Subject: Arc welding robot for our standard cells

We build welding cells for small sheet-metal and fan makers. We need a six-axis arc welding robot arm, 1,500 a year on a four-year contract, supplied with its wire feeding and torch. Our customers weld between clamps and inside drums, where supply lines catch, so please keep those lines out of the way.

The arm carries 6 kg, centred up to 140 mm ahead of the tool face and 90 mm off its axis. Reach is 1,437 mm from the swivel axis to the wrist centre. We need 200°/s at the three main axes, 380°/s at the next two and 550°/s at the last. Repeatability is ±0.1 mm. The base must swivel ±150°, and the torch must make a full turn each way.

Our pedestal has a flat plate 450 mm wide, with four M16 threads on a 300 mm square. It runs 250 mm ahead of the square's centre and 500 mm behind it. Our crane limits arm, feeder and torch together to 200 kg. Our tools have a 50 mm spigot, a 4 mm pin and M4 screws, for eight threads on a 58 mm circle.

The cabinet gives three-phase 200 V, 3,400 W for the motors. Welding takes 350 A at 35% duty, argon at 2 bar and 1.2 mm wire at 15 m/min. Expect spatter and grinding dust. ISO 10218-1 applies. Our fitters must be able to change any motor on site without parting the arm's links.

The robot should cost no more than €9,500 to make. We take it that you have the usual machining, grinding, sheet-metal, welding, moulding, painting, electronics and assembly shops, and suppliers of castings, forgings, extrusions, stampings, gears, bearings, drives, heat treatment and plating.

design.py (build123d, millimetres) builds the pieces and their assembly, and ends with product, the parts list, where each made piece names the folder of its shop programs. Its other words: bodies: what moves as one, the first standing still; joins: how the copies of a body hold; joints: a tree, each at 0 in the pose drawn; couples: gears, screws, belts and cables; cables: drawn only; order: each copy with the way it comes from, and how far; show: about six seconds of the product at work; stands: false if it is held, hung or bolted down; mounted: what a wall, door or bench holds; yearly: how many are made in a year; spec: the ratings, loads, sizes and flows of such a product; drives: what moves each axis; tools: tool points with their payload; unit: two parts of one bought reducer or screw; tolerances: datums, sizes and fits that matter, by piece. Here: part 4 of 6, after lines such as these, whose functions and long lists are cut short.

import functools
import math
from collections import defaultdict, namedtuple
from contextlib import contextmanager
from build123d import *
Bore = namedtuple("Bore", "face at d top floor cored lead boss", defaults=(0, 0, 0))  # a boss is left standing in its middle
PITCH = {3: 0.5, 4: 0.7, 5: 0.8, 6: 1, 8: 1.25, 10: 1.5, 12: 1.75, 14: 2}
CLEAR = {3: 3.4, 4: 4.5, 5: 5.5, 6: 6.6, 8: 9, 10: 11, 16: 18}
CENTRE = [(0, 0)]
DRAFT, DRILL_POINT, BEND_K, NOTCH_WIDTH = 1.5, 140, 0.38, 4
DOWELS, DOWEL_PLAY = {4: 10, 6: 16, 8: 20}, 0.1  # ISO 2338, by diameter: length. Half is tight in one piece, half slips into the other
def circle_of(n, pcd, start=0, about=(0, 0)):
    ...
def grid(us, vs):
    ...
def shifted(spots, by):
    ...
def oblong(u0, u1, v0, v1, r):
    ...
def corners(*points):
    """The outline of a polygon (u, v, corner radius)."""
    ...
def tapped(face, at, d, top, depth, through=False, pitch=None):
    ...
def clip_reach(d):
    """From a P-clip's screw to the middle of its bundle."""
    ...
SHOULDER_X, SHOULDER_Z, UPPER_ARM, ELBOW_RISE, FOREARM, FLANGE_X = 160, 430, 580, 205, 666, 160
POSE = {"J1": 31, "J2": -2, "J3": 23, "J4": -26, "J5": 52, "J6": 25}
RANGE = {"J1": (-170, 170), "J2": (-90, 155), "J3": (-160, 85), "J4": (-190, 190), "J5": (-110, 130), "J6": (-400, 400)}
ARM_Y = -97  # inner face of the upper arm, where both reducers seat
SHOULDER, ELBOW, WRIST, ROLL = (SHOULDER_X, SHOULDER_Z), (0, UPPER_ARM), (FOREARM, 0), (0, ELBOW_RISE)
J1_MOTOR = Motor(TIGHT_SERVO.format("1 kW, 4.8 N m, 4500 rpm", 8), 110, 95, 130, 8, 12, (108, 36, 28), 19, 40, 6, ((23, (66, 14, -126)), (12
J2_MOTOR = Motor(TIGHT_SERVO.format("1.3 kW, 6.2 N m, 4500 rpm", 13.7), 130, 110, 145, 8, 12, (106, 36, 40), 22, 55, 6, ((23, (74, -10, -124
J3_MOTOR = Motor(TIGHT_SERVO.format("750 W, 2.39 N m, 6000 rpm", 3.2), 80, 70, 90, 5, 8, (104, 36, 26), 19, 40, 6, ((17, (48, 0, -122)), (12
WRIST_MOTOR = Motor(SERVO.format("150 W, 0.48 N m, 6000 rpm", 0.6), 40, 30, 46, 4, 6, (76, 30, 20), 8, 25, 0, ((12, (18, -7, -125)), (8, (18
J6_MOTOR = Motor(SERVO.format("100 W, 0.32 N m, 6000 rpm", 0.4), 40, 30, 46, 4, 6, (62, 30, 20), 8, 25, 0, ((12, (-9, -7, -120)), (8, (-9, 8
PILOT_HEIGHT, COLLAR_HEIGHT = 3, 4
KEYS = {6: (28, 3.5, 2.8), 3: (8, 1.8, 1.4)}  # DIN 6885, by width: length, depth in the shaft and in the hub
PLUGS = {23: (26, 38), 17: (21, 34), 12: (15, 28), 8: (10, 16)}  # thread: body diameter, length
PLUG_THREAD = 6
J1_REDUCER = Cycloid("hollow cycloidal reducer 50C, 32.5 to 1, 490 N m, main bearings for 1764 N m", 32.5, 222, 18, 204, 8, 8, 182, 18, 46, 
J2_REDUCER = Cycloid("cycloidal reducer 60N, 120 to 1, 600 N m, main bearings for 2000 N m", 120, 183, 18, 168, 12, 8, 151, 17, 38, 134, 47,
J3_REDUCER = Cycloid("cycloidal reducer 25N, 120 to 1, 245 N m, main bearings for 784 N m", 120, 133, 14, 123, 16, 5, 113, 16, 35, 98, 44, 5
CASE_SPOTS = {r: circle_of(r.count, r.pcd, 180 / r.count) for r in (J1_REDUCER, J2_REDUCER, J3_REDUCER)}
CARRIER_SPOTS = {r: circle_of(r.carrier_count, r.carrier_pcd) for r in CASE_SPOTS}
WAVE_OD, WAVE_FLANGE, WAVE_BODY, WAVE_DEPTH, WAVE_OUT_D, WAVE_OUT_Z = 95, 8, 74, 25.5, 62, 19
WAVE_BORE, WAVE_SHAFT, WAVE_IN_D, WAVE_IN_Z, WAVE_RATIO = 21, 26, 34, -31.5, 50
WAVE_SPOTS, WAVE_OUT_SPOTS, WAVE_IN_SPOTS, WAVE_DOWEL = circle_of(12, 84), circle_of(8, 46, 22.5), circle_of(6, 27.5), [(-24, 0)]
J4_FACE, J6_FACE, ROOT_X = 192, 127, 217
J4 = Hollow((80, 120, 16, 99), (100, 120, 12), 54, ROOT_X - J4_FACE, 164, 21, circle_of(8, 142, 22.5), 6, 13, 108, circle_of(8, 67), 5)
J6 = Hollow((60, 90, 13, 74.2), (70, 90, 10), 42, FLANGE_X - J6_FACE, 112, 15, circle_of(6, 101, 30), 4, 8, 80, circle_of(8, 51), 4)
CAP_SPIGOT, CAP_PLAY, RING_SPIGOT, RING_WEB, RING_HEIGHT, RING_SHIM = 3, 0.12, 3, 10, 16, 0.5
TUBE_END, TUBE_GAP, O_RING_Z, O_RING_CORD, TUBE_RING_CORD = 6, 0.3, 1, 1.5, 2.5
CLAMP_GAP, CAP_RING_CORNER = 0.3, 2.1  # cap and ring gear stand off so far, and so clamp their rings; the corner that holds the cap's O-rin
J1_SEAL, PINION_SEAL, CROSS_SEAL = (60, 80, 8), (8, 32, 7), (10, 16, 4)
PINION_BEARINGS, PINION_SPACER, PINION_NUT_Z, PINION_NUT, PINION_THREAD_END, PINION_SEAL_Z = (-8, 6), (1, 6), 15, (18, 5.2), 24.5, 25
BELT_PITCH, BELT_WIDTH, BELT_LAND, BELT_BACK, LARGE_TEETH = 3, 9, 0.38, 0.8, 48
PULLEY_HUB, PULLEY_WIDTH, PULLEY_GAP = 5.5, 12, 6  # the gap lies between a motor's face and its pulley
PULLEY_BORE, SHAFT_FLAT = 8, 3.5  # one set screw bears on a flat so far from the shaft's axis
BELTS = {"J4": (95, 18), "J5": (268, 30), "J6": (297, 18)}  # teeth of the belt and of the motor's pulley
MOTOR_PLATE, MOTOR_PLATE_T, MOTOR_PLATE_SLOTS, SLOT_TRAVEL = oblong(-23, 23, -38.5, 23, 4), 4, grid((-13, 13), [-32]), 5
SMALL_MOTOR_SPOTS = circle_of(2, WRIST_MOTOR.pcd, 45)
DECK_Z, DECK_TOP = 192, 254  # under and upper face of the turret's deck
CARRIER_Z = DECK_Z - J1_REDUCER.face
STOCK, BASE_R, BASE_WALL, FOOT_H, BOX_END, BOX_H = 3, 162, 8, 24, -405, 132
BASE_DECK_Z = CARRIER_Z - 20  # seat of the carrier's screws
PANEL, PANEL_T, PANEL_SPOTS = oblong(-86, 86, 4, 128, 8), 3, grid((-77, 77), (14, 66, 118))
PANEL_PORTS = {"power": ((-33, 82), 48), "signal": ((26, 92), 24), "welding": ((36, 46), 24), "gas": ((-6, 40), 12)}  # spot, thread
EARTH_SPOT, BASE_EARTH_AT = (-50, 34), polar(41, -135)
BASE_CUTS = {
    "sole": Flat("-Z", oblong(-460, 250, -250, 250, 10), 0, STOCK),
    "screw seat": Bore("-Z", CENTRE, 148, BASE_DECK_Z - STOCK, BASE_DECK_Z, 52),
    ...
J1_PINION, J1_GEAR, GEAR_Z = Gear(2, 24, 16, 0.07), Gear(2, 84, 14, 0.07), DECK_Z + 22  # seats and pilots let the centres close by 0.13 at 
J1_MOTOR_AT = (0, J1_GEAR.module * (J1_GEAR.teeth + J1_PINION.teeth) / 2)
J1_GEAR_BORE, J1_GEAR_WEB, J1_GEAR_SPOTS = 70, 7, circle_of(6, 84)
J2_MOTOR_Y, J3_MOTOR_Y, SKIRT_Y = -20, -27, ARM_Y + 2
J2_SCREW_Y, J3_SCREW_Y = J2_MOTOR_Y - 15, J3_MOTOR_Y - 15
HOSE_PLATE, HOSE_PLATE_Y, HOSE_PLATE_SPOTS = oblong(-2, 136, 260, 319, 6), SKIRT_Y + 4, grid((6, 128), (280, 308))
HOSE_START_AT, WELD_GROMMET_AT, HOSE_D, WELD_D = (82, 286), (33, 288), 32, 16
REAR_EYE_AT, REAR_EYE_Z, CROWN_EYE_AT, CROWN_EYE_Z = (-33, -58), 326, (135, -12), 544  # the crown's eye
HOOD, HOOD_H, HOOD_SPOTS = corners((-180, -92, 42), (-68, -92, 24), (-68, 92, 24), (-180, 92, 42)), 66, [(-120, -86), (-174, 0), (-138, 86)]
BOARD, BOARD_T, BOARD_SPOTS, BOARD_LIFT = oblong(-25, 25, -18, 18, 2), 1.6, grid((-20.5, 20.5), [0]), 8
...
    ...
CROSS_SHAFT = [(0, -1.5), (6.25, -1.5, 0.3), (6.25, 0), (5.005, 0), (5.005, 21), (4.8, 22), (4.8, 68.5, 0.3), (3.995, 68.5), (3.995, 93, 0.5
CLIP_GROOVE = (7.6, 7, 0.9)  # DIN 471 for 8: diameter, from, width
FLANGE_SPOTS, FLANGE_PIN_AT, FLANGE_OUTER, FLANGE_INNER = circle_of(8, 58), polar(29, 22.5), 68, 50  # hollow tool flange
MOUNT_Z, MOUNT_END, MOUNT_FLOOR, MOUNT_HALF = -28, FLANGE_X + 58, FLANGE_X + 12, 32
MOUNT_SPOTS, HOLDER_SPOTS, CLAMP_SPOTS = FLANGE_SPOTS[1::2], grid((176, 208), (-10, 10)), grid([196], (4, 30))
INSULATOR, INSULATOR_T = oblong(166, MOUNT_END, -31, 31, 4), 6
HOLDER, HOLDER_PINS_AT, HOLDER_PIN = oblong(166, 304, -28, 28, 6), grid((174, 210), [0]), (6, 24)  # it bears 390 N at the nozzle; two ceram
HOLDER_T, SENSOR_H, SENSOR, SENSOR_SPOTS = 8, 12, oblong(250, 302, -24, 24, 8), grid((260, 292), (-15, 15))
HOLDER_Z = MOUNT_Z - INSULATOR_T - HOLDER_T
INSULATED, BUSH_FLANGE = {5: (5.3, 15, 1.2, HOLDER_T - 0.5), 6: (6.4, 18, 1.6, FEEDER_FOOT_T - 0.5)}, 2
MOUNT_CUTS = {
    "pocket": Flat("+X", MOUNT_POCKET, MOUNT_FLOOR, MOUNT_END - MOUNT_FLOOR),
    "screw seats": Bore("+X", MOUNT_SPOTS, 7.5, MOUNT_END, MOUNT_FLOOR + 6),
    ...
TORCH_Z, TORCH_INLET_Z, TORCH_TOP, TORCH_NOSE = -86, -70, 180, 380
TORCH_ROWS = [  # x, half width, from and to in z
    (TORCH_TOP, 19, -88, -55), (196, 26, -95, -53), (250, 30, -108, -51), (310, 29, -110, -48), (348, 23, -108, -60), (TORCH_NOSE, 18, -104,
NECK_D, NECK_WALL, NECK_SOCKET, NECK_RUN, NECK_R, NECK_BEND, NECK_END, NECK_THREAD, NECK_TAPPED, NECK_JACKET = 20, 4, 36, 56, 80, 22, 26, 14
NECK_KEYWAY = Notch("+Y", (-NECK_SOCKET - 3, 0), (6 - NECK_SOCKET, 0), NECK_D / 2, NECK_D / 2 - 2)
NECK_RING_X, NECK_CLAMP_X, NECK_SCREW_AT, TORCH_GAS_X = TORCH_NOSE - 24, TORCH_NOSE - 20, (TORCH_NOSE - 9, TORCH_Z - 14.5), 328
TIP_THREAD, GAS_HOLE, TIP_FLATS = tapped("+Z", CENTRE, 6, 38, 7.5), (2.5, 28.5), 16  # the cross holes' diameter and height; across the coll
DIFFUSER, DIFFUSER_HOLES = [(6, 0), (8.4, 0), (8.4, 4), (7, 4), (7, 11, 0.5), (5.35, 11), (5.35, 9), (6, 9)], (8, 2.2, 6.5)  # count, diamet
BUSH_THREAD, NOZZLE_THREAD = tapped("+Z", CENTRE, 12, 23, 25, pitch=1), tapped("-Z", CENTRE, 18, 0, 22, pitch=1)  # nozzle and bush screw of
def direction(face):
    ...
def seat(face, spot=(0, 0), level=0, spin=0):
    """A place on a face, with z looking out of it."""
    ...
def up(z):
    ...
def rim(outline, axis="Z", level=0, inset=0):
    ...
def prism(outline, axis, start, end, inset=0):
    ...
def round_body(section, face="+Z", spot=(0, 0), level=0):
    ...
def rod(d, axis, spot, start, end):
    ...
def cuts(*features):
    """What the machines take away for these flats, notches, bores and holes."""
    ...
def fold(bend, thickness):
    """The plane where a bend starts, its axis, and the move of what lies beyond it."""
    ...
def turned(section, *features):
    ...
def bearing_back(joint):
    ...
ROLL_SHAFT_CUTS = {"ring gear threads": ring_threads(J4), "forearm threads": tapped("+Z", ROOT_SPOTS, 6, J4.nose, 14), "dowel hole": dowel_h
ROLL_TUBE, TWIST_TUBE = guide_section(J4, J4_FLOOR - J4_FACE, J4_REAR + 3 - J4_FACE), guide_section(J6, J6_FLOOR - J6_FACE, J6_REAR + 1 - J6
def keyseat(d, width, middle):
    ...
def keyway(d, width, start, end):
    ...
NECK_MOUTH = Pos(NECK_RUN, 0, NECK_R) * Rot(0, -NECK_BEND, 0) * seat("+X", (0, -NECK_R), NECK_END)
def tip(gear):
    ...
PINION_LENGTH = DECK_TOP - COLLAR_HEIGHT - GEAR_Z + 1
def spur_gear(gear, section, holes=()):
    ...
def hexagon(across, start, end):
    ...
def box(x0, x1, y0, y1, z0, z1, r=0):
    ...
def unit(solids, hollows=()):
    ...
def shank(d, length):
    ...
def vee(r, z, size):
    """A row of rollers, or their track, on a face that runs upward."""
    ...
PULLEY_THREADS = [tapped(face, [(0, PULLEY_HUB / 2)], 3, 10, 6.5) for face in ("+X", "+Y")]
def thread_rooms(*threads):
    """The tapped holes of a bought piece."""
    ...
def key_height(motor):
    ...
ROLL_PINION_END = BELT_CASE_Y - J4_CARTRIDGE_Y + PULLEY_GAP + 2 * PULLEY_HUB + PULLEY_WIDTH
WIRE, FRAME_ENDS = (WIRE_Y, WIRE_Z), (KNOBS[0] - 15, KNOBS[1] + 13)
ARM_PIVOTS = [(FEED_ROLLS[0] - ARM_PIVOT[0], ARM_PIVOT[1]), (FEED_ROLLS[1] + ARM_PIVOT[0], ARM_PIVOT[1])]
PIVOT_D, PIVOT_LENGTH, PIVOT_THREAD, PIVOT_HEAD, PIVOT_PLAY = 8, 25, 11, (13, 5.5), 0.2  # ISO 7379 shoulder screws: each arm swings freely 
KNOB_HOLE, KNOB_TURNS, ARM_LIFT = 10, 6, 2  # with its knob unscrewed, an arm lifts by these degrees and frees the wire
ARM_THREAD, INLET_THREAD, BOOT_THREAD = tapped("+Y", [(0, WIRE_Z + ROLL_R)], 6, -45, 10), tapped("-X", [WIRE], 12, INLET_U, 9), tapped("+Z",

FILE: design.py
def feed_roll():
    """Its gear stands on z = 0. Its one vee groove presses on the wire."""
    r, bore, groove, face = ROLL_R - 0.2, AXLE_D / 2 + 0.025, ROLL_Y - WIRE_Y, ROLL_GEAR.width
    rim_section = [(tip(ROLL_GEAR), 0), (tip(ROLL_GEAR), face), (r - 2, face), (r - 2, face + 1), (bore, face + 1), (bore, 3.4), (7.5, 3.4), (7.5, 0)]
    tread = round_body([(bore, face + 1), (r, face + 1), (r, groove - 0.6), (r - 0.6, groove), (r, groove + 0.6), (r, ROLL_WIDTH, 0.8), (bore, ROLL_WIDTH)])
    return unit([spur_gear(ROLL_GEAR, rim_section), tread])


def roll_axle():
    top = AXLE_LENGTH + 3
    return unit([round_body([*shank(6, 8), (AXLE_D / 2, 0), (AXLE_D / 2, AXLE_LENGTH), (7, AXLE_LENGTH), (7, top, 0.6), (0, top)])], [hexagon(5, top - 4, top)])


def feed_pinion():
    section = [(5, 0), (tip(FEED_GEAR), 0), (tip(FEED_GEAR), FEED_GEAR.width), (9, FEED_GEAR.width), (9, GEAR_HUB), (5, GEAR_HUB)]
    return spur_gear(FEED_GEAR, section, [keyway(10, 3, 0, GEAR_HUB)])


def pressure_arm():
    """Drawn from its roll toward its knob."""
    arm = prism(oblong(-28, 28, 90, 134, 5), "Y", -57, FEED_WALL[0] - PIVOT_PLAY / 2)
    room, hub = tip(ROLL_GEAR) + 0.8, ROLL_Y - ROLL_WIDTH - 0.2 - ARM_THREAD.top
    nest = round_body([(0, 0), (AXLE_D / 2 + 0.02, 0), (AXLE_D / 2 + 0.02, hub), (8, hub), (8, 0), (room, 0), (room, 21), (0, 21)], "+Y", ARM_THREAD.at[0], ARM_THREAD.top)
    eye = [rod(PIVOT_D + 0.1, "Y", ARM_PIVOT, -57, -24), rod(PIVOT_HEAD[0] + 1, "Y", ARM_PIVOT, -57, FEED_WALL[0] - PIVOT_LENGTH + PIVOT_PLAY / 2)]
    hollows = [nest, *eye, prism(oblong(-4, 20, 112, 126, 4), "Y", -57, -54)]
    return unit([arm, box(20, KNOB_REACH + 8, WIRE_Y - 9, WIRE_Y + 9, 127, 134, 4)], [*hollows, rod(KNOB_HOLE, "Z", (KNOB_REACH, WIRE_Y), 120, 140), *thread_rooms(ARM_THREAD)])


def arm_pivot():
    r, top = PIVOT_HEAD[0] / 2, PIVOT_LENGTH + PIVOT_HEAD[1]
    return unit([round_body([*shank(6, PIVOT_THREAD), (PIVOT_D / 2, 0), (PIVOT_D / 2, PIVOT_LENGTH), (r, PIVOT_LENGTH), (r, top, 0.5), (0, top)])], [hexagon(4, top - 3.3, top)])


def pressure_knob():
    flutes = [rod(4, "Z", spot, 12, 40) for spot in circle_of(10, 30)]
    return unit([round_body([*shank(8, 49), (10, 0), (10, 6), (14, 8), (14, 32, 2), (0, 32)])], flutes)


FEED_MOTOR_THREADS = tapped("-Z", circle_of(3, 60, -90), 5, 0, 12)
FEED_SHOULDER = ROLL_Y - FEED_WALL[1]  # of the motor's shaft, from its flange
FEED_SHAFT_THREAD = tapped("-Z", CENTRE, 4, FEED_SHOULDER - GEAR_HUB, 11)


def feed_journal(play=0):
    return [(6 + play, FEED_SHOULDER), *vee(6 + play, 0, 2), (6 + play, 20 + play), (0, 20 + play)]


def feeder_motor():
    body = round_body([(0, -10), (19.98, -10, 0.6), (19.98, 0), (42, 0), (42, 30, 4), (31, 30), (31, 104, 2), (24, 104), (24, 124, 3), (0, 124)])
    return unit([body], [round_body([(0, FEED_SHOULDER), *feed_journal(0.03)]), *thread_rooms(FEED_MOTOR_THREADS)])


def feeder_shaft():
    end = FEED_SHAFT_THREAD.top
    return unit([round_body([(0, end), (5, end, 0.3), (5, FEED_SHOULDER), *feed_journal()])], [keyseat(10, 3, end + GEAR_HUB / 2), *thread_rooms(FEED_SHAFT_THREAD)])


def straightener():
    """Three rolls, the middle one set by the screw underneath."""
    rolls = [rod(24, "Y", (u, WIRE_Z + w), -52, -30) for u, w in ((-236, 14), (-212, -14), (-188, 14))]
    screw = round_body([(0, 0), (4, 0), (4, 28), (8, 28), (8, 33), (4, 33), (4, 44), (9, 44), (9, 52, 1), (0, 52)], "-Z", (-212, WIRE_Y), WIRE_Z - 20)
    stem = [rod(20, "X", WIRE, INLET_U, FRAME_ENDS[0]), rod(12, "X", WIRE, FRAME_ENDS[0], FRAME_ENDS[0] + 8)]
    return unit([prism(oblong(-252, -174, WIRE_Z - 22, WIRE_Z + 21, 8), "Y", -42, -22), *stem, *rolls, screw], [rod(3, "X", WIRE, -270, -150), *thread_rooms(INLET_THREAD)])


WIRE_STUB = [(1.5, -8), (6, -8, 0.6), (6, 0)]


def wire_inlet():
    return turned([*WIRE_STUB, (7.5, 0), (7.5, 14), (9, 14), (9, 34), (12, 34), (12, 56, 2), (1.5, 56)])


def wire_outlet():
    return unit([round_body([*WIRE_STUB, (13, 0), (13, 12, 1), (10.5, 12), (10.5, BOOT_THREAD.top, 1), (1.5, BOOT_THREAD.top)])], thread_rooms(BOOT_THREAD))


def conduit_boot():
    """With the plug for the torch's control lead underneath."""
    return unit([round_body([*WIRE_STUB, (12, 0), (12, 40), (9, 76), (1.5, 76)]), round_body([(0, 8), (11, 8), (11, 32, 2), (7, 32), (7, 44), (0, 44)], "-Y", (0, 14))])


def gas_valve():
    return unit([box(-14, 14, -12, 12, 0, 22, 2), rod(22, "Z", (0, 0), 22, 48), rod(8, "Z", (0, 0), -8, 0)])


SENSOR_THREADS, NECK_SCREW = tapped("+Z", SENSOR_SPOTS, 5, HOLDER_Z, 10), tapped("-Y", [NECK_SCREW_AT], 5, 0.75, 14.25)
TORCH_SCREWS = [(214, -70, 27), (232, -86, 28), (322, -68, 26), (322, -92, 26)]  # x, z, half width there
TORCH_COVER = corners((204, -120, 3), (304, -120, 3), (304, -76, 6), (204, -76, 6))


def shock_sensor():
    return unit([prism(SENSOR, "Z", HOLDER_Z - SENSOR_H, HOLDER_Z)], thread_rooms(SENSOR_THREADS))


def torch_body():
    """The neck's socket has a key, an O-ring and a split clamp. This brass socket and the plastic shells are drawn as one."""
    floor, axis = TORCH_NOSE - NECK_SOCKET, (0, TORCH_Z)
    ribs = [p for z in (9, 13, 17) for p in ((9, z), (11, z), (11, z + 2), (9, z + 2))]
    shell = lambda inset: Solid.make_loft([rim(oblong(-half, half, low, high, 0.6 * half), "X", x, inset) for x, half, low, high in TORCH_ROWS])
    with BuildPart() as body:
        add(shell(0))
        add(prism(TORCH_COVER, "Y", -40, 40) - prism(TORCH_COVER, "Y", -40, 40, 1) - shell(0.8), mode=Mode.SUBTRACT)  # seam round the feed rolls' cover
        add(round_body([(0, -2), (13, -2), (13, 6), (9, 8), *ribs, (9, 22), (0, 22)], "-X", (0, TORCH_INLET_Z), TORCH_TOP))  # conduit socket
        add(rod(16, "Y", (276, -92), -33, 33))  # release of the feed rolls
        add(rod(13, "Y", NECK_SCREW_AT, -15, 15))
        for x, z, half in TORCH_SCREWS:  # sunk heads of the shells' screws
            add(cuts(Bore("+Y", [(x, z)], 8, half + 5, half - 3), Bore("-Y", [(x, z)], 8, -half - 5, 3 - half)), mode=Mode.SUBTRACT)
            add(rod(5.5, "Y", (x, z), 1 - half, half - 1))
        add(prism(SENSOR, "Z", HOLDER_Z - SENSOR_H, HOLDER_Z, -0.5), mode=Mode.SUBTRACT)
        add([rod(NECK_D + 0.04, "X", axis, floor, TORCH_NOSE + 1), rod(NECK_D + 1.6 * O_RING_CORD, "X", axis, NECK_RING_X - 1, NECK_RING_X + 1)], mode=Mode.SUBTRACT)
        add(box(floor, floor + 6, NECK_KEYWAY.floor + 0.2, NECK_D / 2 + 1, TORCH_Z - NOTCH_WIDTH / 2 + 0.01, TORCH_Z + NOTCH_WIDTH / 2 - 0.01))  # key
        add([box(NECK_CLAMP_X, TORCH_NOSE + 1, -NECK_SCREW.top, NECK_SCREW.top, -115, TORCH_Z), box(NECK_CLAMP_X, NECK_CLAMP_X + 1.5, -30, 0, -115, TORCH_Z + 2)], mode=Mode.SUBTRACT)
        add([rod(9, "Y", NECK_SCREW_AT, -25, -8), rod(CLEAR[5], "Y", NECK_SCREW_AT, -8, 0), *thread_rooms(NECK_SCREW)], mode=Mode.SUBTRACT)
        add([rod(8, "X", axis, TORCH_GAS_X - 4, floor), rod(5, "Z", (TORCH_GAS_X, 0), TORCH_Z, HOLDER_Z)], mode=Mode.SUBTRACT)  # gas way
    return body.part


def gas_diffuser():
    count, d, z = DIFFUSER_HOLES
    return unit([round_body(DIFFUSER)], [Rot(0, 0, 360 * k / count) * rod(d, "X", (0, z), 5, 9) for k in range(count)])


F0, F1 = Rot(0, 0, -POSE["J1"]), Location()
F2 = Pos(SHOULDER_X, 0, SHOULDER_Z) * Rot(0, POSE["J2"], 0)
F3 = F2 * Pos(0, 0, UPPER_ARM) * Rot(0, POSE["J3"], 0)
F4 = F3 * Pos(0, 0, ELBOW_RISE) * Rot(POSE["J4"], 0, 0)
F5 = F4 * Pos(FOREARM, 0, 0) * Rot(0, POSE["J5"], 0)
F6 = F5 * Rot(POSE["J6"], 0, 0)
FEEDER = F3 * Pos(0, 0, FEEDER_Z) * Rot(0, -FEEDER_TILT, 0)
TORCH_END = F6 * Pos(TORCH_NOSE, 0, TORCH_Z) * NECK_MOUTH
FLIP, LOCKED = Rot(180, 0, 0), ", thread lock"

# ---------------------------------------------------------------- putting it together: places, bodies, joins and order
PLACES, BODIES, JOINS, JOINTS, STEPS = defaultdict(list), defaultdict(list), [], [], [[]]


def spot_of(place, *xyz):
    return [round(v, 3) for v in (place * Pos(*xyz or (0, 0, 0))).position]


def way_of(place, *xyz):
    return [round(v, 6) for v in (place * Pos(*xyz or (0, 0, 1))).position - place.position]


def put(travel, *pieces):
    """One step. A piece is (name, body, place, ...); they come along the first place's z, from below if travel is negative."""
    copies = []
    for name, body, *places in pieces:
        for place in places:
            PLACES[name].append(place)
            copies.append(f"{name}-{len(PLACES[name])}")
            BODIES[body].append(copies[-1])
    way = {"from": way_of(pieces[0][2], 0, 0, math.copysign(1, travel)), "travel": abs(travel)} if travel else {}
    STEPS[-1].append({"put": copies, **way})
    return copies


def coming(place, face):
    """The last step comes from this side instead."""
    STEPS[-1][-1]["from"] = way_of(place, *direction(face))


def by_way(place, *moves):
    """The last step takes these moves, counted from its place outward."""
    STEPS[-1][-1]["path"] = [way_of(place, *move) for move in moves]


@contextmanager
def group(name, place, travel):
    """Steps that are done aside, and then go in as one along the place's z."""
    STEPS.append([])
    yield
    STEPS[0].append({"group": name, "steps": STEPS.pop()})
    STEPS[-1].append({"put": ["@" + name], "from": way_of(place, 0, 0, math.copysign(1, travel)), "travel": abs(travel)})


def on(place, spots, z=0):
    return [place * Pos(*spot, z) for spot in spots]


def seats(frame, face, spots, level):
    return [frame * seat(face, spot, level) for spot in spots]


def screws(kind, d, length, body, places, locked=False):
    """Those in gears and pulleys, in slots, and over insulators or thin legs are bought with a locking patch."""
    return put(length + 2, (f"{kind} M{d}x{length}" + LOCKED * locked, body, *places))


def insulated_screws(d, length, body, places):
    put(10, (f"Insulating bush M{d}", body, *places))
    put(3, (f"Large washer M{d}", body, *[place * up(BUSH_FLANGE) for place in places]))
    screws("Cap screw", d, length, body, [place * up(BUSH_FLANGE + INSULATED[d][2]) for place in places], True)


def put_grease_plugs(body, frame, ports):
    places = seats(frame, ports.face, ports.at, ports.top)
    put(3, ("Sealing ring", body, *places))
    put(10, ("Grease plug", body, *[place * up(1) for place in places]))


def put_outlet_plug(body, frame, port):
    put(10, ("Outlet plug", body, frame * seat(port.face, port.at[0], port.top) * up(-1)))


def put_dowels(host, body, frame, holes):
    name, length = "Dowel pin" if holes.d == 4 else f"Dowel pin {holes.d}", DOWELS[holes.d]
    for copy in put(length, (name, body, *[place * up(-length / 2) for place in seats(frame, holes.face, holes.at, holes.top)])):
        press(copy, host)


def put_stop(stop, host, body, frame, bore):
    place = frame * seat(bore.face, bore.at[0], bore.top)
    pin = put(stop.depth + 2, (stop.name, body, place))[0]
    press(pin, host, put(BUFFER_H + 2, ("Stop buffer", body, place * up(stop.reach - BUFFER_H)))[0], pin)


def press(*pairs):
    JOINS.extend([a, b, "press"] for a, b in zip(pairs[::2], pairs[1::2]))


def hinge(name, carrier, body, place):
    limits = {"range": [end - POSE[name] for end in RANGE[name]]} if name in RANGE else {}
    JOINTS.append({"name": name, "type": "hinge", "on": carrier, "moves": body, "at": spot_of(place), "axis": way_of(place), **limits})


def put_key(width, d, body, place):
    return put(8, (f"Key {width}", body, place * seat("+X", (0, 0), d / 2 - KEYS[width][1], 90)))


def put_motor(name, motor, axis, body, place):
    put(0, (f"{name} stator", body, place), (f"{name} rotor", f"{axis} rotor", place), (f"{name} brake", body, place), (f"{name} encoder", body, place))
    if motor.key:
        put_key(motor.key, motor.shaft, f"{axis} rotor", place * up(key_height(motor)))


def put_plugs(motor, body, place, *moves):
    """Each comes off its thread, and then takes these moves in the motor's frame."""
    for kind, (thread, (x, y, z)) in zip(("Encoder", "Motor"), motor.sockets[::-1]):
        put(0, (f"{kind} plug M{thread}", body, place * seat("+X", (y, z), x)))
        by_way(place, (PLUG_THREAD + 1, 0, 0), *moves)


def bolt_motor(motor, body, place, length):
    screws("Cap screw", motor.screw, length, body, seats(place, "-Z", circle_of(4, motor.pcd, 45), -motor.flange))
    put_plugs(motor, body, place)


def put_pulley(teeth, body, place, travel):
    copy = put(travel, (f"Pulley {teeth}", body, place))[0]
    for thread, tip_r in zip(PULLEY_THREADS, (SHAFT_FLAT, PULLEY_BORE / 2)):
        screws("Set screw", 3, 5, body, seats(place, thread.face, thread.at, tip_r + 5), True)
    return copy


def put_belt(axis, body, place, toward):
    """From the motor at this place to the pulley at the other."""
    far = (place.inverse() * toward).position
    put(0, (f"{axis} belt", body, place * up(PULLEY_GAP + PULLEY_HUB + (PULLEY_WIDTH - BELT_WIDTH) / 2) * Rot(0, 0, math.degrees(math.atan2(far.Y, far.X)))))
    STEPS[-1][-1]["in_place"] = "wound"  # endless: laid over both pulleys while the motor is slid in


def put_belt_motor(name, motor, axis, body, place, spin=0):
    """A small motor with its pulley, on a slotted plate."""
    with group(f"{axis} motor", place, 150):
        put_motor(name, motor, axis, body, place * Rot(0, 0, spin))
        put(30, ("Motor plate", body, place))
        for spot in SMALL_MOTOR_SPOTS:
            put(0, ("Cap screw M4x10" + LOCKED, body, place * seat("-Z", spot, -motor.flange)))
            by_way(place, (0, 0, -12), (*spot, 0))
        wheel = put_pulley(BELTS[axis][1], f"{axis} rotor", place * Rot(0, 0, spin) * up(PULLEY_GAP), 25)
    put(3, ("Washer M4", body, *on(place, MOTOR_PLATE_SLOTS, MOTOR_PLATE_T)))
    screws("Cap screw", 4, 12, body, on(place, MOTOR_PLATE_SLOTS, MOTOR_PLATE_T + 0.8), True)
    hinge(f"{axis} rotor", body, f"{axis} rotor", place)
    return wheel


def put_bearing(size, inner, outer, place, travel):
    return put(travel, (f"Bearing {size} inner ring", inner, place), (f"Bearing {size} outer ring", outer, place))


def put_o_ring(bore, body, place):
    put(0, (f"O-ring {bore:g}", body, place))
    STEPS[-1][-1]["in_place"] = "opened"  # stretched over its seat


def put_hollow_joint(name, joint, shaft, housing, fixed, turning, mouth, angle):
    press(put(140, (f"{name} tube", fixed, mouth))[0], housing)
    put_o_ring(joint.bore - 4.5, fixed, mouth * up(O_RING_Z))
    back = mouth * up(bearing_back(joint)) * Rot(0, 0, angle)
    with group(f"{name.lower()} shaft", mouth, 60):
        cap = put(0, (f"{name} cap", fixed, mouth))[0]
        press(put(-15, (f"{name} seal", fixed, mouth * up(joint.cap_h) * FLIP))[0], cap)
        put_o_ring(joint.bearing[1] - 0.5, fixed, mouth * up(CLAMP_GAP - 0.3 * CAP_RING_CORNER))
        put(50, (shaft, turning, mouth * Rot(0, 0, angle)))
        put(-20, (f"{name} bearing inner ring", turning, back), (f"{name} bearing outer ring", fixed, back))
        put(-5, (f"{name} shim", turning, back * up(-RING_SHIM)))  # chosen for the backlash
        put(-10, (f"{name} ring gear", turning, back * up(-RING_SHIM)))
        screws("Cap screw", joint.ring_screw, 20, turning, seats(back, "-Z", joint.ring_spots, -RING_SHIM - RING_WEB), True)
    screws("Cap screw", joint.cap_screw, joint.cap_seat + 2 * joint.cap_screw, fixed, on(mouth, joint.cap_spots, joint.cap_seat))


def put_cartridge(fixed, turning, place):
    """The cartridge with its two bearings. The spacer is chosen for their preload, and takes the nut's force."""
    shell, (front, rear) = put(0, ("Pinion cartridge", fixed, place))[0], PINION_BEARINGS
    press(put_bearing("7200", turning, fixed, place * up(front), -12)[1], shell)
    put(35, ("Bearing spacer", turning, place * up(PINION_SPACER[0])))
    press(put_bearing("7200", turning, fixed, place * up(rear), 30)[1], shell)
    return shell


def put_lid(name, body, frame, face, level, spots, d=4):
    """A sheet lid on a face across y."""
    outer = level + LID_T * direction(face).Y
    put(-10 * direction(face).Y, (name, body, frame * seat("-Y", (0, 0), max(level, outer))))
    screws("Button screw", d, 2 * d + 2, body, seats(frame, face, spots, outer))


def put_board(body, place):
    put(10, ("Encoder board", body, place))
    screws("Button screw", 3, 6, body, on(place, BOARD_SPOTS, BOARD_T))


def put_hose_end(body, sheet, place, insert):
    ears = circle_of(2, HOSE_END_PITCH)
    for copy in put(4, ("Clinch nut", body, *seats(place, "-Z", ears, -LID_T))):
        press(copy, sheet)
    fitting = put(10, ("Hose end", body, place))[0]
    screws("Button screw", 4, 10, body, on(place, ears, 4))
    press(put(30, ("Hose grommet", body, insert))[0], fitting)
    coming(place, "+Z")


def build_swivel():
    put(0, ("Base", "base", F0))
    press(put(60, ("Swivel tube", "base", F0 * up(CARRIER_Z)))[0], "Base-1")
    put_dowels("Base-1", "base", F0, BASE_CUTS["dowel hole"])
    under, motor = seat("-Z", (0, 0), DECK_Z), J1_PLACE
    mesh = Rot(0, 0, 180 / J1_GEAR.teeth)
    with group("turret", F1, 130):
        put(0, ("Turret", "turret", F1))
        press(put(60, ("Swivel seal", "turret", under * up(-48)))[0], "Turret-1")
        with group("J1 reducer", under, 60):
            put(0, ("J1 reducer case", "turret", under), ("J1 reducer carrier", "base", F0 * under), ("J1 reducer input", "J1 gear", mesh * under))
            put(10, ("Centre gear", "J1 gear", mesh * up(GEAR_Z)))
            screws("Cap screw", 5, 16, "J1 gear", on(mesh, J1_GEAR_SPOTS, GEAR_Z + J1_GEAR_WEB), True)
        screws("Cap screw", 8, 35, "turret", on(under, CASE_SPOTS[J1_REDUCER], J1_REDUCER.flange))
        put_stop(MAIN_STOP, "Turret-1", "turret", F1, TURRET_CUTS["stop seat"])
        put_dowels("Turret-1", "turret", F1, TURRET_CUTS["dowel hole"])
    screws("Cap screw", 10, 35, "base", seats(F0, "-Z", CARRIER_SPOTS[J1_REDUCER], BASE_DECK_Z))
    for name, z in (("Toothed washer", -0.7), ("Earth lug", 0)):
        put(16, (name, "base", BASE_EARTH * up(z)))
    screws("Cap screw", 6, 12, "base", [BASE_EARTH * up(EARTH_LUG.palm)], True)
    with group("J1 motor", motor, -60):
        put_motor("J1", J1_MOTOR, "J1", "turret", motor)
        end = motor * up(COLLAR_HEIGHT + PINION_LENGTH)
        put(-40, ("Swivel pinion", "J1 rotor", end * FLIP))
        put(3, ("End washer", "J1 rotor", end))
        screws("Cap screw", 6, 16, "J1 rotor", [end * up(4)], True)
    bolt_motor(J1_MOTOR, "turret", motor, 25)
    put_grease_plugs("turret", F1, TURRET_CUTS["grease port"])
    for axis in ("J1", "J2"):
        put_outlet_plug("turret", F1, TURRET_CUTS[f"{axis} outlet thread"])
    put(24, ("Eye bolt", "turret", seat("+Z", REAR_EYE_AT, REAR_EYE_Z, 70), seat("+Z", CROWN_EYE_AT, CROWN_EYE_Z, 110)))
    hinge("J1", "base", "turret", up(DECK_Z))
    hinge("J1 gear", "turret", "J1 gear", up(DECK_Z))
    hinge("J1 rotor", "turret", "J1 rotor", motor * FLIP)


def build_arm():
    shoulder, elbow = seats(F2, "+Y", CENTRE + [ELBOW], ARM_Y)
    with group("upper arm", shoulder, -90):
        put(0, ("Upper arm", "upper arm", F2))
        for axis, reducer, case, body, carrier, length in (("J2", J2_REDUCER, shoulder, "turret", seat("+Y", SHOULDER, ARM_Y), 35), ("J3", J3_REDUCER, elbow, "elbow", F3 * seat("+Y", (0, 0), ARM_Y), 25)):
            put(25, (f"{axis} reducer case", "upper arm", case), (f"{axis} reducer carrier", body, carrier), (f"{axis} reducer input", f"{axis} rotor", carrier * Rot(0, 0, 90 * (axis == "J2"))))
            screws("Cap screw", reducer.screw, length, "upper arm", on(case, CASE_SPOTS[reducer], reducer.flange))
        for axis, (_, stop) in ARM_STOPS.items():
            put_stop(stop, "Upper arm-1", "upper arm", F2, ARM_CUTS[f"{axis} stop seat"])
        put_grease_plugs("upper arm", F2, ARM_CUTS["grease ports"])
    screws("Cap screw", 10, 30, "turret", seats(F1, "+Y", shifted(CARRIER_SPOTS[J2_REDUCER], SHOULDER), J2_SCREW_Y))
    with group("elbow", elbow, 80):
        put(0, ("Elbow housing", "elbow", F3))
        put_dowels("Elbow housing-1", "elbow", F3, ELBOW_CUTS["dowel holes"])
        put(100, ("Plug block", "elbow", ELBOW_BLOCK))
        screws("Button screw", 4, 12, "elbow", on(ELBOW_BLOCK, BLOCK_SPOTS, BLOCK_EAR), True)
    put(20, ("Screw ring", "elbow", F3 * seat("+Y", (0, 0), J3_SCREW_Y)))
    screws("Cap screw", 8, 30, "elbow", seats(F3, "+Y", CARRIER_SPOTS[J3_REDUCER], J3_SCREW_Y + SCREW_RING[2]))  # 12.9 at 29 kN: 780 N m by friction, and 1300 more by the dowels
    for axis in ("J3", "J4"):
        put_outlet_plug("elbow", F3, ELBOW_CUTS[f"{axis} outlet thread"])
    put_grease_plugs("elbow", F3, ELBOW_CUTS["grease port"])
    for axis, motor, body, place, length in (("J2", J2_MOTOR, "turret", J2_PLACE, 25), ("J3", J3_MOTOR, "elbow", J3_PLACE, 20)):
        with group(f"{axis} motor", place, -130):
            put_motor(axis, motor, axis, body, place)
        bolt_motor(motor, body, place, length)
    hinge("J2", "turret", "upper arm", shoulder)
    hinge("J2 rotor", "turret", "J2 rotor", J2_PLACE * FLIP)
    hinge("J3", "upper arm", "elbow", elbow)
    hinge("J3 rotor", "elbow", "J3 rotor", J3_PLACE * FLIP)

def build_roll():
    mouth, cartridge = F3 * seat("+X", ROLL, J4_FACE), F3 * seat("+Y", J4_PINION_AT, J4_CARTRIDGE_Y)
    with group("roll pinion", cartridge, 70):
        shell = put_cartridge("elbow", "J4 pinion", cartridge)
        put(-70, ("Roll pinion", "J4 pinion", cartridge))
        put(40, ("Round nut", "J4 pinion", cartridge * up(PINION_NUT_Z)))
        press(put(-30, ("Pinion seal", "elbow", cartridge * up(PINION_SEAL_Z + PINION_SEAL[2]) * FLIP))[0], shell)
    screws("Cap screw", 4, 12, "elbow", on(cartridge, CARTRIDGE_HOLES.at, CARTRIDGE_HOLES.top), True)
    put_hollow_joint("Roll", J4, "Roll shaft", "Elbow housing-1", "elbow", "forearm", mouth, POSE["J4"])
    for face, z in (("-Z", ROLL_TUBE[0][1]), ("+Z", TUBE_END)):
        press(put(40, ("Roll edge bush", "elbow", mouth * seat(face, (0, 0), z)))[0], "Roll tube-1")
    wheel = put_pulley(LARGE_TEETH, "J4 pinion", cartridge * up(ROLL_PINION_END) * FLIP, -25)
    hinge("J4", "elbow", "forearm", mouth)
    hinge("J4 pinion", "elbow", "J4 pinion", cartridge)
    WHEELS["J4"] = [put_belt_motor("Wrist", WRIST_MOTOR, "J4", "elbow", J4_PLACE), wheel]
    put_belt("J4", "elbow", J4_PLACE, cartridge)
    put_plugs(WRIST_MOTOR, "elbow", J4_PLACE, (0, -25, 0), (0, 0, -80))
    put_dowels("Roll shaft-1", "forearm", mouth * Rot(0, 0, POSE["J4"]), ROLL_SHAFT_CUTS["dowel hole"])
    put(20, ("Forearm", "forearm", F4))
    coming(F4, "+X")
    screws("Cap screw", 6, 25, "forearm", seats(F4, "+X", ROOT_SPOTS, ROOT_SEAT))


def build_wrist():
    wave, mouth = F4 * seat("+Y", WRIST, WAVE_Y), F5 * seat("+X", (0, 0), J6_FACE)
    put(40, ("Strain wave housing", "forearm", wave), ("Strain wave output", "wrist", F5 * seat("+Y", (0, 0), WAVE_Y)), ("Strain wave input", "J5 input", wave))
    screws("Cap screw", 3, 16, "forearm", on(wave, WAVE_SPOTS, WAVE_FLANGE))
    cartridge, shaft, pin = F5 * seat("-Y", J6_PINION_AT, WRIST_Y, TRAIN_ANGLE), F5 * seat("-Y", (0, 0), GEAR_Y, TRAIN_ANGLE), F5 * seat("+Y", IDLER_AT, GEAR_FLOOR_Y)
    with group("wrist", wave, 60):
        put(0, ("Wrist body", "wrist", F5))
        put_dowels("Wrist body-1", "wrist", F5, WRIST_CUTS["dowel hole"])
        press(put(-10, ("Cross shaft seal", "wrist", F5 * seat("+Y", (0, 0), REGISTER_Y)))[0], "Wrist body-1")
        with group("twist cartridge", cartridge, 50):
            shell = put_cartridge("wrist", "J6 pinion", cartridge)
            with group("twist pinion", cartridge, -40):
                put(0, ("Twist pinion", "J6 pinion", cartridge))
                put_key(3, 10, "J6 pinion", cartridge * up(PINION_BEARINGS[0] - GEAR_HUB / 2))
                put(45, ("Wrist gear", "J6 pinion", cartridge * up(PINION_BEARINGS[0] - GEAR_HUB)))
            put(20, ("Round nut", "J6 pinion", cartridge * up(PINION_NUT_Z)))
            press(put(8, ("End cap", "wrist", cartridge * up(PINION_SEAL_Z)))[0], shell)
        screws("Cap screw", 4, 12, "wrist", on(cartridge, CARTRIDGE_HOLES.at, CARTRIDGE_HOLES.top), True)
        put_hollow_joint("Twist", J6, "Tool flange", "Wrist body-1", "wrist", "tool", mouth, POSE["J6"])
        press(put(14, ("Edge bush", "wrist", F5 * seat("-X", (0, 0), J6_REAR + 1)))[0], "Twist tube-1")
        press(put(30, ("Idler pin", "wrist", pin))[0], "Wrist body-1")
        put_grease_plugs("wrist", F5, WRIST_CUTS["grease port"])
        for room in ("J6", "train"):
            put_outlet_plug("wrist", F5, WRIST_CUTS[f"{room} outlet thread"])
    screws("Cap screw", 4, 10, "wrist", seats(F5, "+Y", WAVE_OUT_SPOTS, WRIST_Y + 5), True)
    hub = wave * up(WAVE_IN_Z) * FLIP
    put(20, ("Flange pulley", "J5 input", hub))
    screws("Cap screw", 3, 8, "J5 input", on(hub, WAVE_IN_SPOTS, 4), True)
    with group("cross shaft", shaft, -110):
        put(0, ("Cross shaft", "cross shaft", shaft))
        put_key(3, 10, "cross shaft", shaft * up(GEAR_HUB / 2))
        put(100, ("Wrist gear", "cross shaft", shaft))
        inner, outer = put_bearing("6800", "cross shaft", "wrist", shaft * up(GEAR_HUB), 90)
        press(inner, "Cross shaft-1", outer, "Wrist body-1")
    press(put_bearing("688", "cross shaft", "J5 input", hub * up(1), 30)[1], "Flange pulley-1")
    put(25, ("Spacer ring", "cross shaft", hub * up(6)))
    wheel = put_pulley(LARGE_TEETH, "cross shaft", shaft * up(CROSS_SHAFT[-1][1]) * FLIP, -25)
    with group("idler", pin, 25):
        put(0, ("Idler gear", "idler", pin * up(1) * Rot(0, 0, 180 / IDLER_GEAR.teeth - TRAIN_ANGLE)))
        press(put_bearing("688", "wrist", "idler", pin * up(2), 10)[1], "Idler gear-1")
    put(6, ("Circlip", "wrist", pin * up(CLIP_GROOVE[1])))
    put_lid("Wrist lid", "wrist", F5, "+Y", WRIST_LID_Y, WRIST_LID_SPOTS, 3)
    for name, carrier, body, place in (("J5", "forearm", "wrist", wave), ("J6", "wrist", "tool", mouth)):
        hinge(name, carrier, body, place)
    for name, carrier, place in (("J5 input", "forearm", hub), ("J6 pinion", "wrist", cartridge), ("idler", "wrist", pin * FLIP), ("cross shaft", "wrist", shaft)):
        hinge(name, carrier, name, place)
    for axis, name, motor, place, driven in (("J5", "Wrist", WRIST_MOTOR, J5_PLACE, "Flange pulley-1"), ("J6", "J6", J6_MOTOR, J6_PLACE, wheel)):
        WHEELS[axis] = [put_belt_motor(name, motor, axis, "forearm", place, 180), driven]
        put_belt(axis, "forearm", place, wave)
    for motor, place in ((J6_MOTOR, J6_PLACE), (WRIST_MOTOR, J5_PLACE)):
        put_plugs(motor, "forearm", place * Rot(0, 0, 180), (0, 0, -60))


def build_covers():
    panel = F0 * seat("+X", (0, 0), BOX_END - PANEL_T)
    with group("connector panel", panel, -30):
        put(0, ("Connector panel", "base", panel))
        for name, (spot, thread) in PANEL_PORTS.items():
            put(22, (f"{name.capitalize()} socket", "base", panel * seat("-Z", spot)))
            put(22, (f"Panel nut M{thread}", "base", panel * Pos(*spot, PANEL_T)))
        screws("Hexagon bolt", 6, 16, "base", seats(panel, "-Z", [EARTH_SPOT], 0))
        for name, place in (("Toothed washer", EARTH_PLACE * up(-0.7)), ("Earth lug", EARTH_PLACE), ("Earth lug", BOND_PLACE), ("Lock nut M6", BOND_PLACE * up(EARTH_LUG.palm))):
            put(16, (name, "base", place))
    screws("Set screw", 6, 8, "base", on(F0, BASE_CUTS["box threads"].at, BOX_H), True)
    screws("Button screw", 5, 12, "base", seats(panel, "-Z", PANEL_SPOTS, 0))
    put(8, ("Board standoff", "turret", *on(TURRET_BOARD, BOARD_SPOTS, -BOARD_LIFT)))
    put_board("turret", TURRET_BOARD)
    put(10, ("Encoder battery", "turret", Pos(*BATTERY_AT, DECK_TOP)))
    screws("Button screw", 3, 8, "turret", on(F1, shifted(BATTERY_SPOTS, BATTERY_AT), DECK_TOP + 2))
    put(10, ("Lead post", "elbow", LEAD_CLIP * up(-CLIP_POST)))
    for d, body, clip in ((DECK_CLIP_D, "turret", DECK_CLIP), (LEAD_CLIP_D, "elbow", LEAD_CLIP)):
        put(5, (f"Cable clip {d}", body, clip))
        screws("Button screw", 5, 10, body, [clip * up(1.6)])
    put(10, ("Front hood grommet", "turret", FRONT_DOOR), ("Side hood grommet", "turret", SIDE_DOOR))
    coming(F1, "+Z")
    put(45, ("Turret hood", "turret", F1))
    screws("Button screw", 4, 10, "turret", on(F1, HOOD_SPOTS, DECK_TOP + COVER_WALL))
    sheet = seat("-Y", (0, 0), HOSE_PLATE_Y)
    with group("hose plate", sheet, 20):
        put(0, ("Hose plate", "turret", sheet))
        put_hose_end("turret", "Hose plate-1", sheet * Pos(*HOSE_START_AT, LID_T), LOWER_INSERT)
        put(8, ("Welding cable grommet", "turret", sheet * Pos(*WELD_GROMMET_AT, LID_T)))
    screws("Button screw", 4, 10, "turret", on(sheet, HOSE_PLATE_SPOTS, LID_T))
    sheet = F3 * seat("-Y", (0, 0), SIDE_LID_Y)
    with group("elbow lid", sheet, 45):
        put(0, ("Elbow lid", "elbow", sheet))
        for copy in put(-12, ("Clinch standoff", "elbow", *on(ELBOW_BOARD, BOARD_SPOTS, -10))):
            press(copy, "Elbow lid-1")
        put_hose_end("elbow", "Elbow lid-1", sheet * Pos(*HOSE_END_AT, LID_T) * Rot(0, 0, 90), UPPER_INSERT)
        put_board("elbow", ELBOW_BOARD)
    screws("Button screw", 4, 10, "elbow", on(sheet, SIDE_LID_SPOTS, LID_T))
    put(12, ("Motor lead grommet", "elbow", F3 * seat("+Y", GROMMET_AT, ELBOW_FAR_Y)))
    put_lid("Tail lid", "elbow", F3, "+Y", TAIL_Y, TAIL_SPOTS)
    press(put(30, ("Lead bush", "elbow", F3 * seat("-X", LEAD_HOLE_AT, LEAD_BOSS_X + 0.4)))[0], "Elbow housing-1")
    put(30, ("Motor box grommet", "forearm", BOX_ENTRY))
    coming(F4, "+Y")
    put_lid("Motor box lid", "forearm", F4, "+Y", BOX_Y, BOX_LID_SPOTS)
    for name, body, frame, face, level, spots in (("Belt cover", "elbow", F3, "+Y", BELT_CASE_Y + COVER_WALL, BELT_COVER_SPOTS), ("Forearm cover", "forearm", F4, "-Y", SEAM_Y - COVER_WALL, COVER_SPOTS)):
        put(40, (name, body, frame))
        coming(frame, face)
        screws("Button screw", 4, 10, body, seats(frame, face, spots, level))
    put(10, ("Cable hoop", "forearm", F4 * seat("+X", (0, 0), HOOP_X)))
    coming(F4, "+Y")
    screws("Button screw", 4, 10, "forearm", seats(F4, "+Y", grid([HOOP_X], HOOP_SPOTS), BEAM_Y - 1 + HOOP_WALL))
    put(10, ("Guard post", "upper arm", *on(GUARD_PLACE, GUARD_SPOTS, -GUARD_POST)))
    with group("cable guard", GUARD_PLACE, 45):
        put(0, ("Cable guard", "upper arm", GUARD_PLACE))
        for clip in CLIPS:
            put(5, (f"Cable clip {WELD_D}", "upper arm", clip * up(GUARD_T)))
            put(5, (f"Cable clip {HOSE_D}", "upper arm", clip * FLIP))
            screws("Button screw", 5, 16, "upper arm", [clip * up(GUARD_T + 1.6)])
            put(12, ("Lock nut M5", "upper arm", clip * FLIP * up(1.6)))
    screws("Cap screw", 5, 10, "upper arm", on(GUARD_PLACE, GUARD_SPOTS, GUARD_T))


def build_torch_cable():
    """The cable goes in from the front, stud first, through mount, wrist and forearm. It comes out the same way."""
    rear = F3 * seat("+X", ROLL, J4_REAR - TERMINAL_PLATE_T, -TERMINAL_TILT)
    with group("welding terminal", rear, -30):
        put(0, ("Welding terminal", "elbow", TERMINAL_PLACE))
        put(35, ("Terminal plate", "elbow", rear))
        screws("Button screw", 4, 10, "elbow", on(rear, TERMINAL_SCREWS, 3))
        put(5, ("Clip post", "elbow", rear * seat("-Z", WELD_CLIP_AT, POST_SEAT)))
        screws("Button screw", 5, 16, "elbow", on(rear, [WELD_CLIP_AT], TERMINAL_PLATE_T))
    screws("Cap screw", 5, 16, "elbow", seats(rear, "-Z", TERMINAL_PLATE_SPOTS, 0))
    put(8, ("Dowel pin", "tool", F6 * seat("+X", FLANGE_PIN_AT, FLANGE_X - 6)))
    put(10, ("Torch mount", "tool", F6))
    coming(F6, "+X")
    put(70, ("Cap screw M4x25", "tool", *seats(F6, "+X", MOUNT_SPOTS, MOUNT_CUTS["screw seats"].floor)))
    screws("Button screw", 3, 6, "tool", seats(F6, "-Y", MOUNT_CUTS["side threads"].at, -MOUNT_HALF))
    stud = rear * Pos(*TORCH_CABLE_AT)
    with group("cable stud", stud, 60):
        put(0, ("Torch cable stud", "elbow", stud))
        put_o_ring(STUD_D - 2.5, "elbow", stud * up(-STUD_RING_Z))
    put_o_ring(STUD_D - 0.5, "elbow", stud * up(STUD_RING_SEAT[1] - TERMINAL_T - 1))
    put(80, ("Torch cable head", "tool", F6), ("Torch cable swivel", "cable swivel", F6))
    coming(F6, "+X")
    hinge("cable swivel", "tool", "cable swivel", F6 * seat("+X", (0, 0), MOUNT_FLOOR))
    put(3, ("Washer M8", "tool", *seats(F6, "-Y", CLAMP_SPOTS, -MOUNT_HALF)))
    screws("Button screw", 8, 30, "tool", seats(F6, "-Y", CLAMP_SPOTS, -MOUNT_HALF - 1.6))
    for name, z in (("Disc spring", 0), ("Thin nut M12", STUD_SPRING[2])):
        put(12, (name, "elbow", TERMINAL_PLACE * Pos(*TORCH_CABLE_AT, TERMINAL_T + z)))
    for name, z in (("Welding lug", 0), ("Washer M10", WELDING_LUG.palm), ("Conical washer", WELDING_LUG.palm + 2)):
        put(5, (name, "elbow", LUG_PLACE * up(z)))
    screws("Hexagon bolt", 10, 20, "elbow", [LUG_PLACE * up(WELDING_LUG.palm + 4.5)])
    press(put(0, ("Terminal boot", "elbow", TERMINAL_PLACE))[0], "Welding terminal-1")
    STEPS[-1][-1]["in_place"] = "threaded"  # it comes on the welding cable, and is slid over the lug and stretched over the terminal
    put(10, ("Gas fitting", "elbow", GAS_PLACE))
    put(15, (f"Cable clip {WELD_CLIP_D}", "elbow", TERMINAL_CLIP))
    coming(TERMINAL_PLACE, "+X")
    screws("Button screw", 5, 10, "elbow", [TERMINAL_CLIP * up(1.6)])


def put_feed_roll(name, u, z, spin, travel, axle, carrier="elbow"):
    place = FEEDER * seat("-Y", (u, z), ROLL_Y, spin)
    WHEELS[name] = put(travel, ("Feed roll", name, place))[0]
    put(30, ("Roll axle", carrier, axle))
    hinge(name, carrier, name, place)


def put_pressure_knob(end, u, pivot, face):
    """The spring inside the knob presses the arm, which swings about its pivot."""
    knob, arm, place = f"{end.lower()} pressure knob", f"{end.lower()} pressure arm", FEEDER * Pos(u, WIRE_Y, 134)
    copy, = put(52, ("Pressure knob", knob, place))
    JOINTS.append({"name": knob, "type": "screw", "on": "elbow", "moves": knob, "at": spot_of(place), "axis": way_of(place), "pitch": PITCH[8], "range": [0, 360 * KNOB_TURNS], "comes_out": True})
    hinge(arm, "elbow", arm, FEEDER * seat(face, pivot, WIRE_Y))
    JOINTS[-1] |= {"range": [0, ARM_LIFT], "after": {knob: 360 * KNOB_TURNS}, "holds_by": [copy, f"{end} pressure arm-1"]}


def build_feeder():
    for hand, way in (("Left", 1), ("Right", -1)):
        put(0, (f"{hand} feeder leg", "elbow", F3 * up(SHELF_Z)))
        by_way(F3, (0, 0, 3), (0, way * 110, 0))
    screws("Cap screw", 6, 12, "elbow", on(F3, STAND_SPOTS, SHELF_Z + STAND_T), True)
    put(10, ("Feeder plate", "elbow", FEEDER * up(-FEEDER_PLATE_T)))
    screws("Cap screw", 6, 20, "elbow", on(FEEDER, PLATE_SPOTS))
    for u, y in PLATE_SPOTS:
        put(0, ("Lock nut M6", "elbow", FEEDER * seat("-Z", (u, y), -FEEDER_PLATE_T - STAND_T)))
        by_way(FEEDER, (0, 0, -13), (0, y, 0))
    put(10, ("Feeder pad", "elbow", FEEDER))
    with group("wire feeder", FEEDER, 20):
        put(0, ("Feeder frame", "elbow", FEEDER))
        put(60, ("Feeder motor", "elbow", FEED_MOTOR), ("Feeder shaft", "wire feed", FEED_MOTOR))
        screws("Cap screw", 5, 16, "elbow", seats(FEEDER, "-Y", FEED_MOTOR_SPOTS, FEED_SCREW_Y))
        pinion = FEEDER * seat("-Y", FEED_MOTOR_AT, ROLL_Y)
        put_key(3, 10, "wire feed", pinion * up(GEAR_HUB / 2))
        put(30, ("Feed pinion", "wire feed", pinion))
        put(20, ("Large washer M4", "wire feed", pinion * up(GEAR_HUB)))
        screws("Cap screw", 4, 10, "wire feed", [pinion * up(GEAR_HUB + 1)], True)
        hinge("wire feed", "elbow", "wire feed", pinion)
        for name, u, spin in zip(("Rear", "Front"), FEED_ROLLS, (180, 0)):
            put_feed_roll(f"{name.lower()} feed roll", u, WIRE_Z - ROLL_R, spin, 30, FEEDER * seat("-Y", (u, WIRE_Z - ROLL_R), FEED_WALL[0]))
            roll = FEEDER * seat("+Y", (u, WIRE_Z + ROLL_R), ARM_THREAD.top)
            with group(f"{name.lower()} pressure arm", FEEDER, 60):
                put(0, (f"{name} pressure arm", f"{name.lower()} pressure arm", FEEDER * Pos(u, 0)))
                put_feed_roll(f"{name.lower()} pressure roll", u, WIRE_Z + ROLL_R, 180 - spin, -30, roll, f"{name.lower()} pressure arm")
        put(45, ("Shoulder screw" + LOCKED, "elbow", *seats(FEEDER, "-Y", ARM_PIVOTS, FEED_WALL[0])))
        for side in zip(("Rear", "Front"), KNOBS, ARM_PIVOTS, ("+Y", "-Y")):
            put_pressure_knob(*side)
        put(10, ("Wire straightener", "elbow", FEEDER))
        coming(FEEDER, "-X")
        for name, face, u in (("Wire inlet", "-X", INLET_U), ("Wire outlet", "+X", FRAME_ENDS[1]), ("Conduit boot", "+X", FRAME_ENDS[1] + BOOT_THREAD.top)):
            put(10, (name, "elbow", FEEDER * seat(face, WIRE, u)))
    insulated_screws(6, 25, "elbow", on(FEEDER, FEEDER_SPOTS, FEEDER_PAD_T + FEEDER_FOOT_T))
    put(10, ("Gas valve", "elbow", VALVE))


def build_torch():
    for copy in put(-15, ("Ceramic pin", "tool", *on(F6, HOLDER_PINS_AT, HOLDER_Z))):
        JOINS.append([copy, "Torch mount-1", "glue"])  # with retaining compound, as ceramic is not pressed
    put(-10, ("Torch insulator", "tool", F6 * up(MOUNT_Z - INSULATOR_T)))
    put(-10, ("Torch holder", "tool", F6 * up(HOLDER_Z)))
    insulated_screws(5, 25, "tool", seats(F6, "-Z", HOLDER_SPOTS, HOLDER_Z))
    put(-20, ("Shock sensor", "tool", F6), ("Torch body", "tool", F6))
    screws("Button screw", 5, 16, "tool", on(F6, SENSOR_SPOTS, HOLDER_Z + HOLDER_T))
    socket, neck = F6 * seat("+X", (0, TORCH_Z), NECK_RING_X), F6 * Pos(TORCH_NOSE, 0, TORCH_Z)
    put_o_ring(NECK_D - 0.5, "tool", socket)
    with group("neck", socket, NECK_SOCKET + 5):
        put(0, ("Neck", "tool", neck))
        put(0, ("Neck sleeve", "tool", neck))
        STEPS[-1][-1]["in_place"] = "threaded"  # drawn over the bend
    screws("Cap screw", 5, 20, "tool", seats(F6, "-Y", NECK_SCREW.at, -8))
    JOINS.append(["Neck-1", "Torch body-1", "clamp"])
    put(20, ("Tip body", "tool", TORCH_END))
    put(40, ("Nozzle bush", "tool", TORCH_END * up(4)))
    put(20, ("Gas diffuser", "tool", TORCH_END * up(4 + BUSH_THREAD.top)))
    put(10, ("Contact tip", "tool", TORCH_END * up(TIP_THREAD.top)))
    put(60, ("Nozzle", "tool", TORCH_END * up(7)))


J1_PLACE, J2_PLACE, J3_PLACE = seat("-Z", J1_MOTOR_AT, DECK_TOP, -90), seat("-Y", SHOULDER, J2_MOTOR_Y, -90), F3 * seat("-Y", (0, 0), J3_MOTOR_Y)
J4_PLACE, J5_PLACE, J6_PLACE = F3 * seat("+Y", J4_MOTOR_AT, BELT_CASE_Y, -J4_BELT_ANGLE), F4 * seat("-Y", J5_MOTOR_AT, J5_MOTOR_Y), F4 * seat("-Y", J6_MOTOR_AT, J6_MOTOR_Y)
TURRET_BOARD = Pos(*TURRET_BOARD_AT, DECK_TOP + BOARD_LIFT)
ELBOW_BOARD, ELBOW_BLOCK = F3 * seat("+Y", ELBOW_BOARD_AT, SIDE_LID_Y + BOARD_LIFT, 90), F3 * seat("-Y", ELBOW_BLOCK_AT, BLOCK_Y, BLOCK_ANGLE)
EARTH_PLACE, BASE_EARTH = F0 * seat("+X", EARTH_SPOT, BOX_END + 0.7, 35), F0 * seat("-Z", BASE_EARTH_AT, BASE_DECK_Z - 0.7, 135)
BOND_PLACE = EARTH_PLACE * up(EARTH_LUG.palm) * Rot(0, 0, -55)
DECK_CLIP, LEAD_CLIP = seat("+Z", DECK_CLIP_AT, DECK_TOP), F3 * seat("+Z", LEAD_CLIP_AT, SHELF_Z + CLIP_POST, 90)
LEAD_LOOP, LEAD_LOOP_R, LEAD_LAY = F3 * Pos(-66, 2, 122) * Rot(46, 0, 0), 38, -5  # between the feeder's legs
FRONT_DOOR, SIDE_DOOR = seat("+X", (FRONT_DOOR_AT[1], DECK_TOP), FRONT_DOOR_AT[0]), seat("-Y", (SIDE_DOOR_AT[0], DECK_TOP), SIDE_DOOR_AT[1])
BOX_ENTRY = F4 * seat("-Z", (BOX_ENTRY_AT[0], BOX_Y), BOX_ENTRY_AT[1])
LOWER_INSERT, UPPER_INSERT = seat("-Y", HOSE_START_AT, HOSE_PLATE_Y), F3 * seat("+Y", HOSE_END_AT, SIDE_LID_Y - INSERT_LENGTH, -45)
GUARD_PLACE = F2 * seat("-Y", (0, 0), GUARD_Y)
CLIPS = [GUARD_PLACE * Pos(*GUARD_CLIPS[0]), GUARD_PLACE * fold(GUARD_BEND, GUARD_T)[2] * Pos(*GUARD_CLIPS[1])]
TERMINAL_PLACE = F3 * seat("-X", ROLL, J4_REAR - TERMINAL_PLATE_T, 180 + TERMINAL_TILT)
LUG_PLACE, GAS_PLACE = TERMINAL_PLACE * seat("+Z", LUG_AT, TERMINAL_T), TERMINAL_PLACE * seat("-X", TERMINAL_CUTS["gas port"].at[0], -TERMINAL_HALF)
TERMINAL_CLIP = TERMINAL_PLACE * seat("+Z", (-WELD_CLIP_AT[0], WELD_CLIP_AT[1]), CLIP_POST - POST_SEAT, 90)
FEED_MOTOR, VALVE = seats(FEEDER, "+Y", [FEED_MOTOR_AT, VALVE_AT], FEED_WALL[1])
WHEELS = {}
for build in (build_swivel, build_arm, build_roll, build_wrist, build_covers, build_torch_cable, build_feeder, build_torch):
    build()


# ---------------------------------------------------------------- cables and hoses
CABLES = []
LINKS = {"base": F0, "turret": F1, "upper arm": F2, "elbow": F3, "forearm": F4, "wrist": F5, "tool": F6}


def via(body, *points, frame=None):
    """Points that a link carries, in its own frame or in the one given."""
    return [(body, Vector(*spot_of(frame or LINKS[body], *p))) for p in points]


def ways_through(stops):
    """The direction at each stop: that of the circle through it and its two neighbours."""
    legs = [(b - a) / (b - a).length ** 2 for (_, a), (_, b) in zip(stops, stops[1:])]
    return [(a + b).normalized() for a, b in zip(legs[:1] + legs, legs + legs[-1:])]


def lead(d, finish, *runs):
    """A last stop that lies hard by the one before only aims the lead's end."""
    stops = [stop for run in runs for stop in run]
    through = [[body, [round(v, 1) for v in at], [round(v, 2) for v in way]] for (body, at), way in zip(stops, ways_through(stops))]
    CABLES.append({"d": d, "finish": finish, "through": through if (stops[-1][1] - stops[-2][1]).length > 1 else through[:-1]})


def strand(stops, side, lay):
    """The way of one lead in a bundle: it starts so far to the side of the middle, and winds round it by the lay at each stop."""
    run, offset = [], side.length
    for (body, at), way in zip(stops, ways_through(stops)):
        side = (side - way * side.dot(way)).normalized()
        run.append((body, at + side * offset))
        side = side.rotate(Axis((0, 0, 0), way), lay * (len(run) > 1))
    return run


def to_motor(body, place, motor, k):
    thread, (x, y, z) = motor.sockets[k]
    return via(body, *[(x + PLUGS[thread][1] - inward, y, z) for inward in (0, 0.1)], frame=place)


def from_board(body, place, spot):
    return via(body, (*spot, BOARD_T), (*spot, BOARD_T + 9), frame=place)


def from_block(k):
    return via("elbow", *[(BLOCK_PLUGS_AT[k], 0, BLOCK_SIZE[2] + BLOCK_PLUG[2] + out) for out in (0, 4)], frame=ELBOW_BLOCK)

def from_lug(body, place, lug):
    return via(body, *[(lug.reach + out, 0, lug.tube / 2) for out in (0, lug.tube / 2)], frame=place)


def in_clip(body, place, d, across, above, way=1):
    """Through a clip for a bundle of this diameter, so far from its middle."""
    return via(body, *[(across - clip_reach(d), way * y, d / 2 + CLIP_BAND + above) for y in (-7, 7)], frame=place)


def in_grommet(body, place, hole, way):
    return via(body, *[(*hole[:2], way * z) for z in (-8, 0, 8)], frame=place)


def from_panel(port, x, y, offset=(0, 0)):
    """From a socket through the base and up the J1 tube, where it twists."""
    (u, v), = shifted([offset], PANEL_PORTS[port][0])
    return via("base", (BOX_END + 15, u, v), (BOX_END + 35, u, v), (-170, (u + y) / 2, 48 - x), (x - 52, y, 52 - x), (x - 8, y, 88 - x / 2), (x, y, 130)) + via("turret", (x, y, 240))
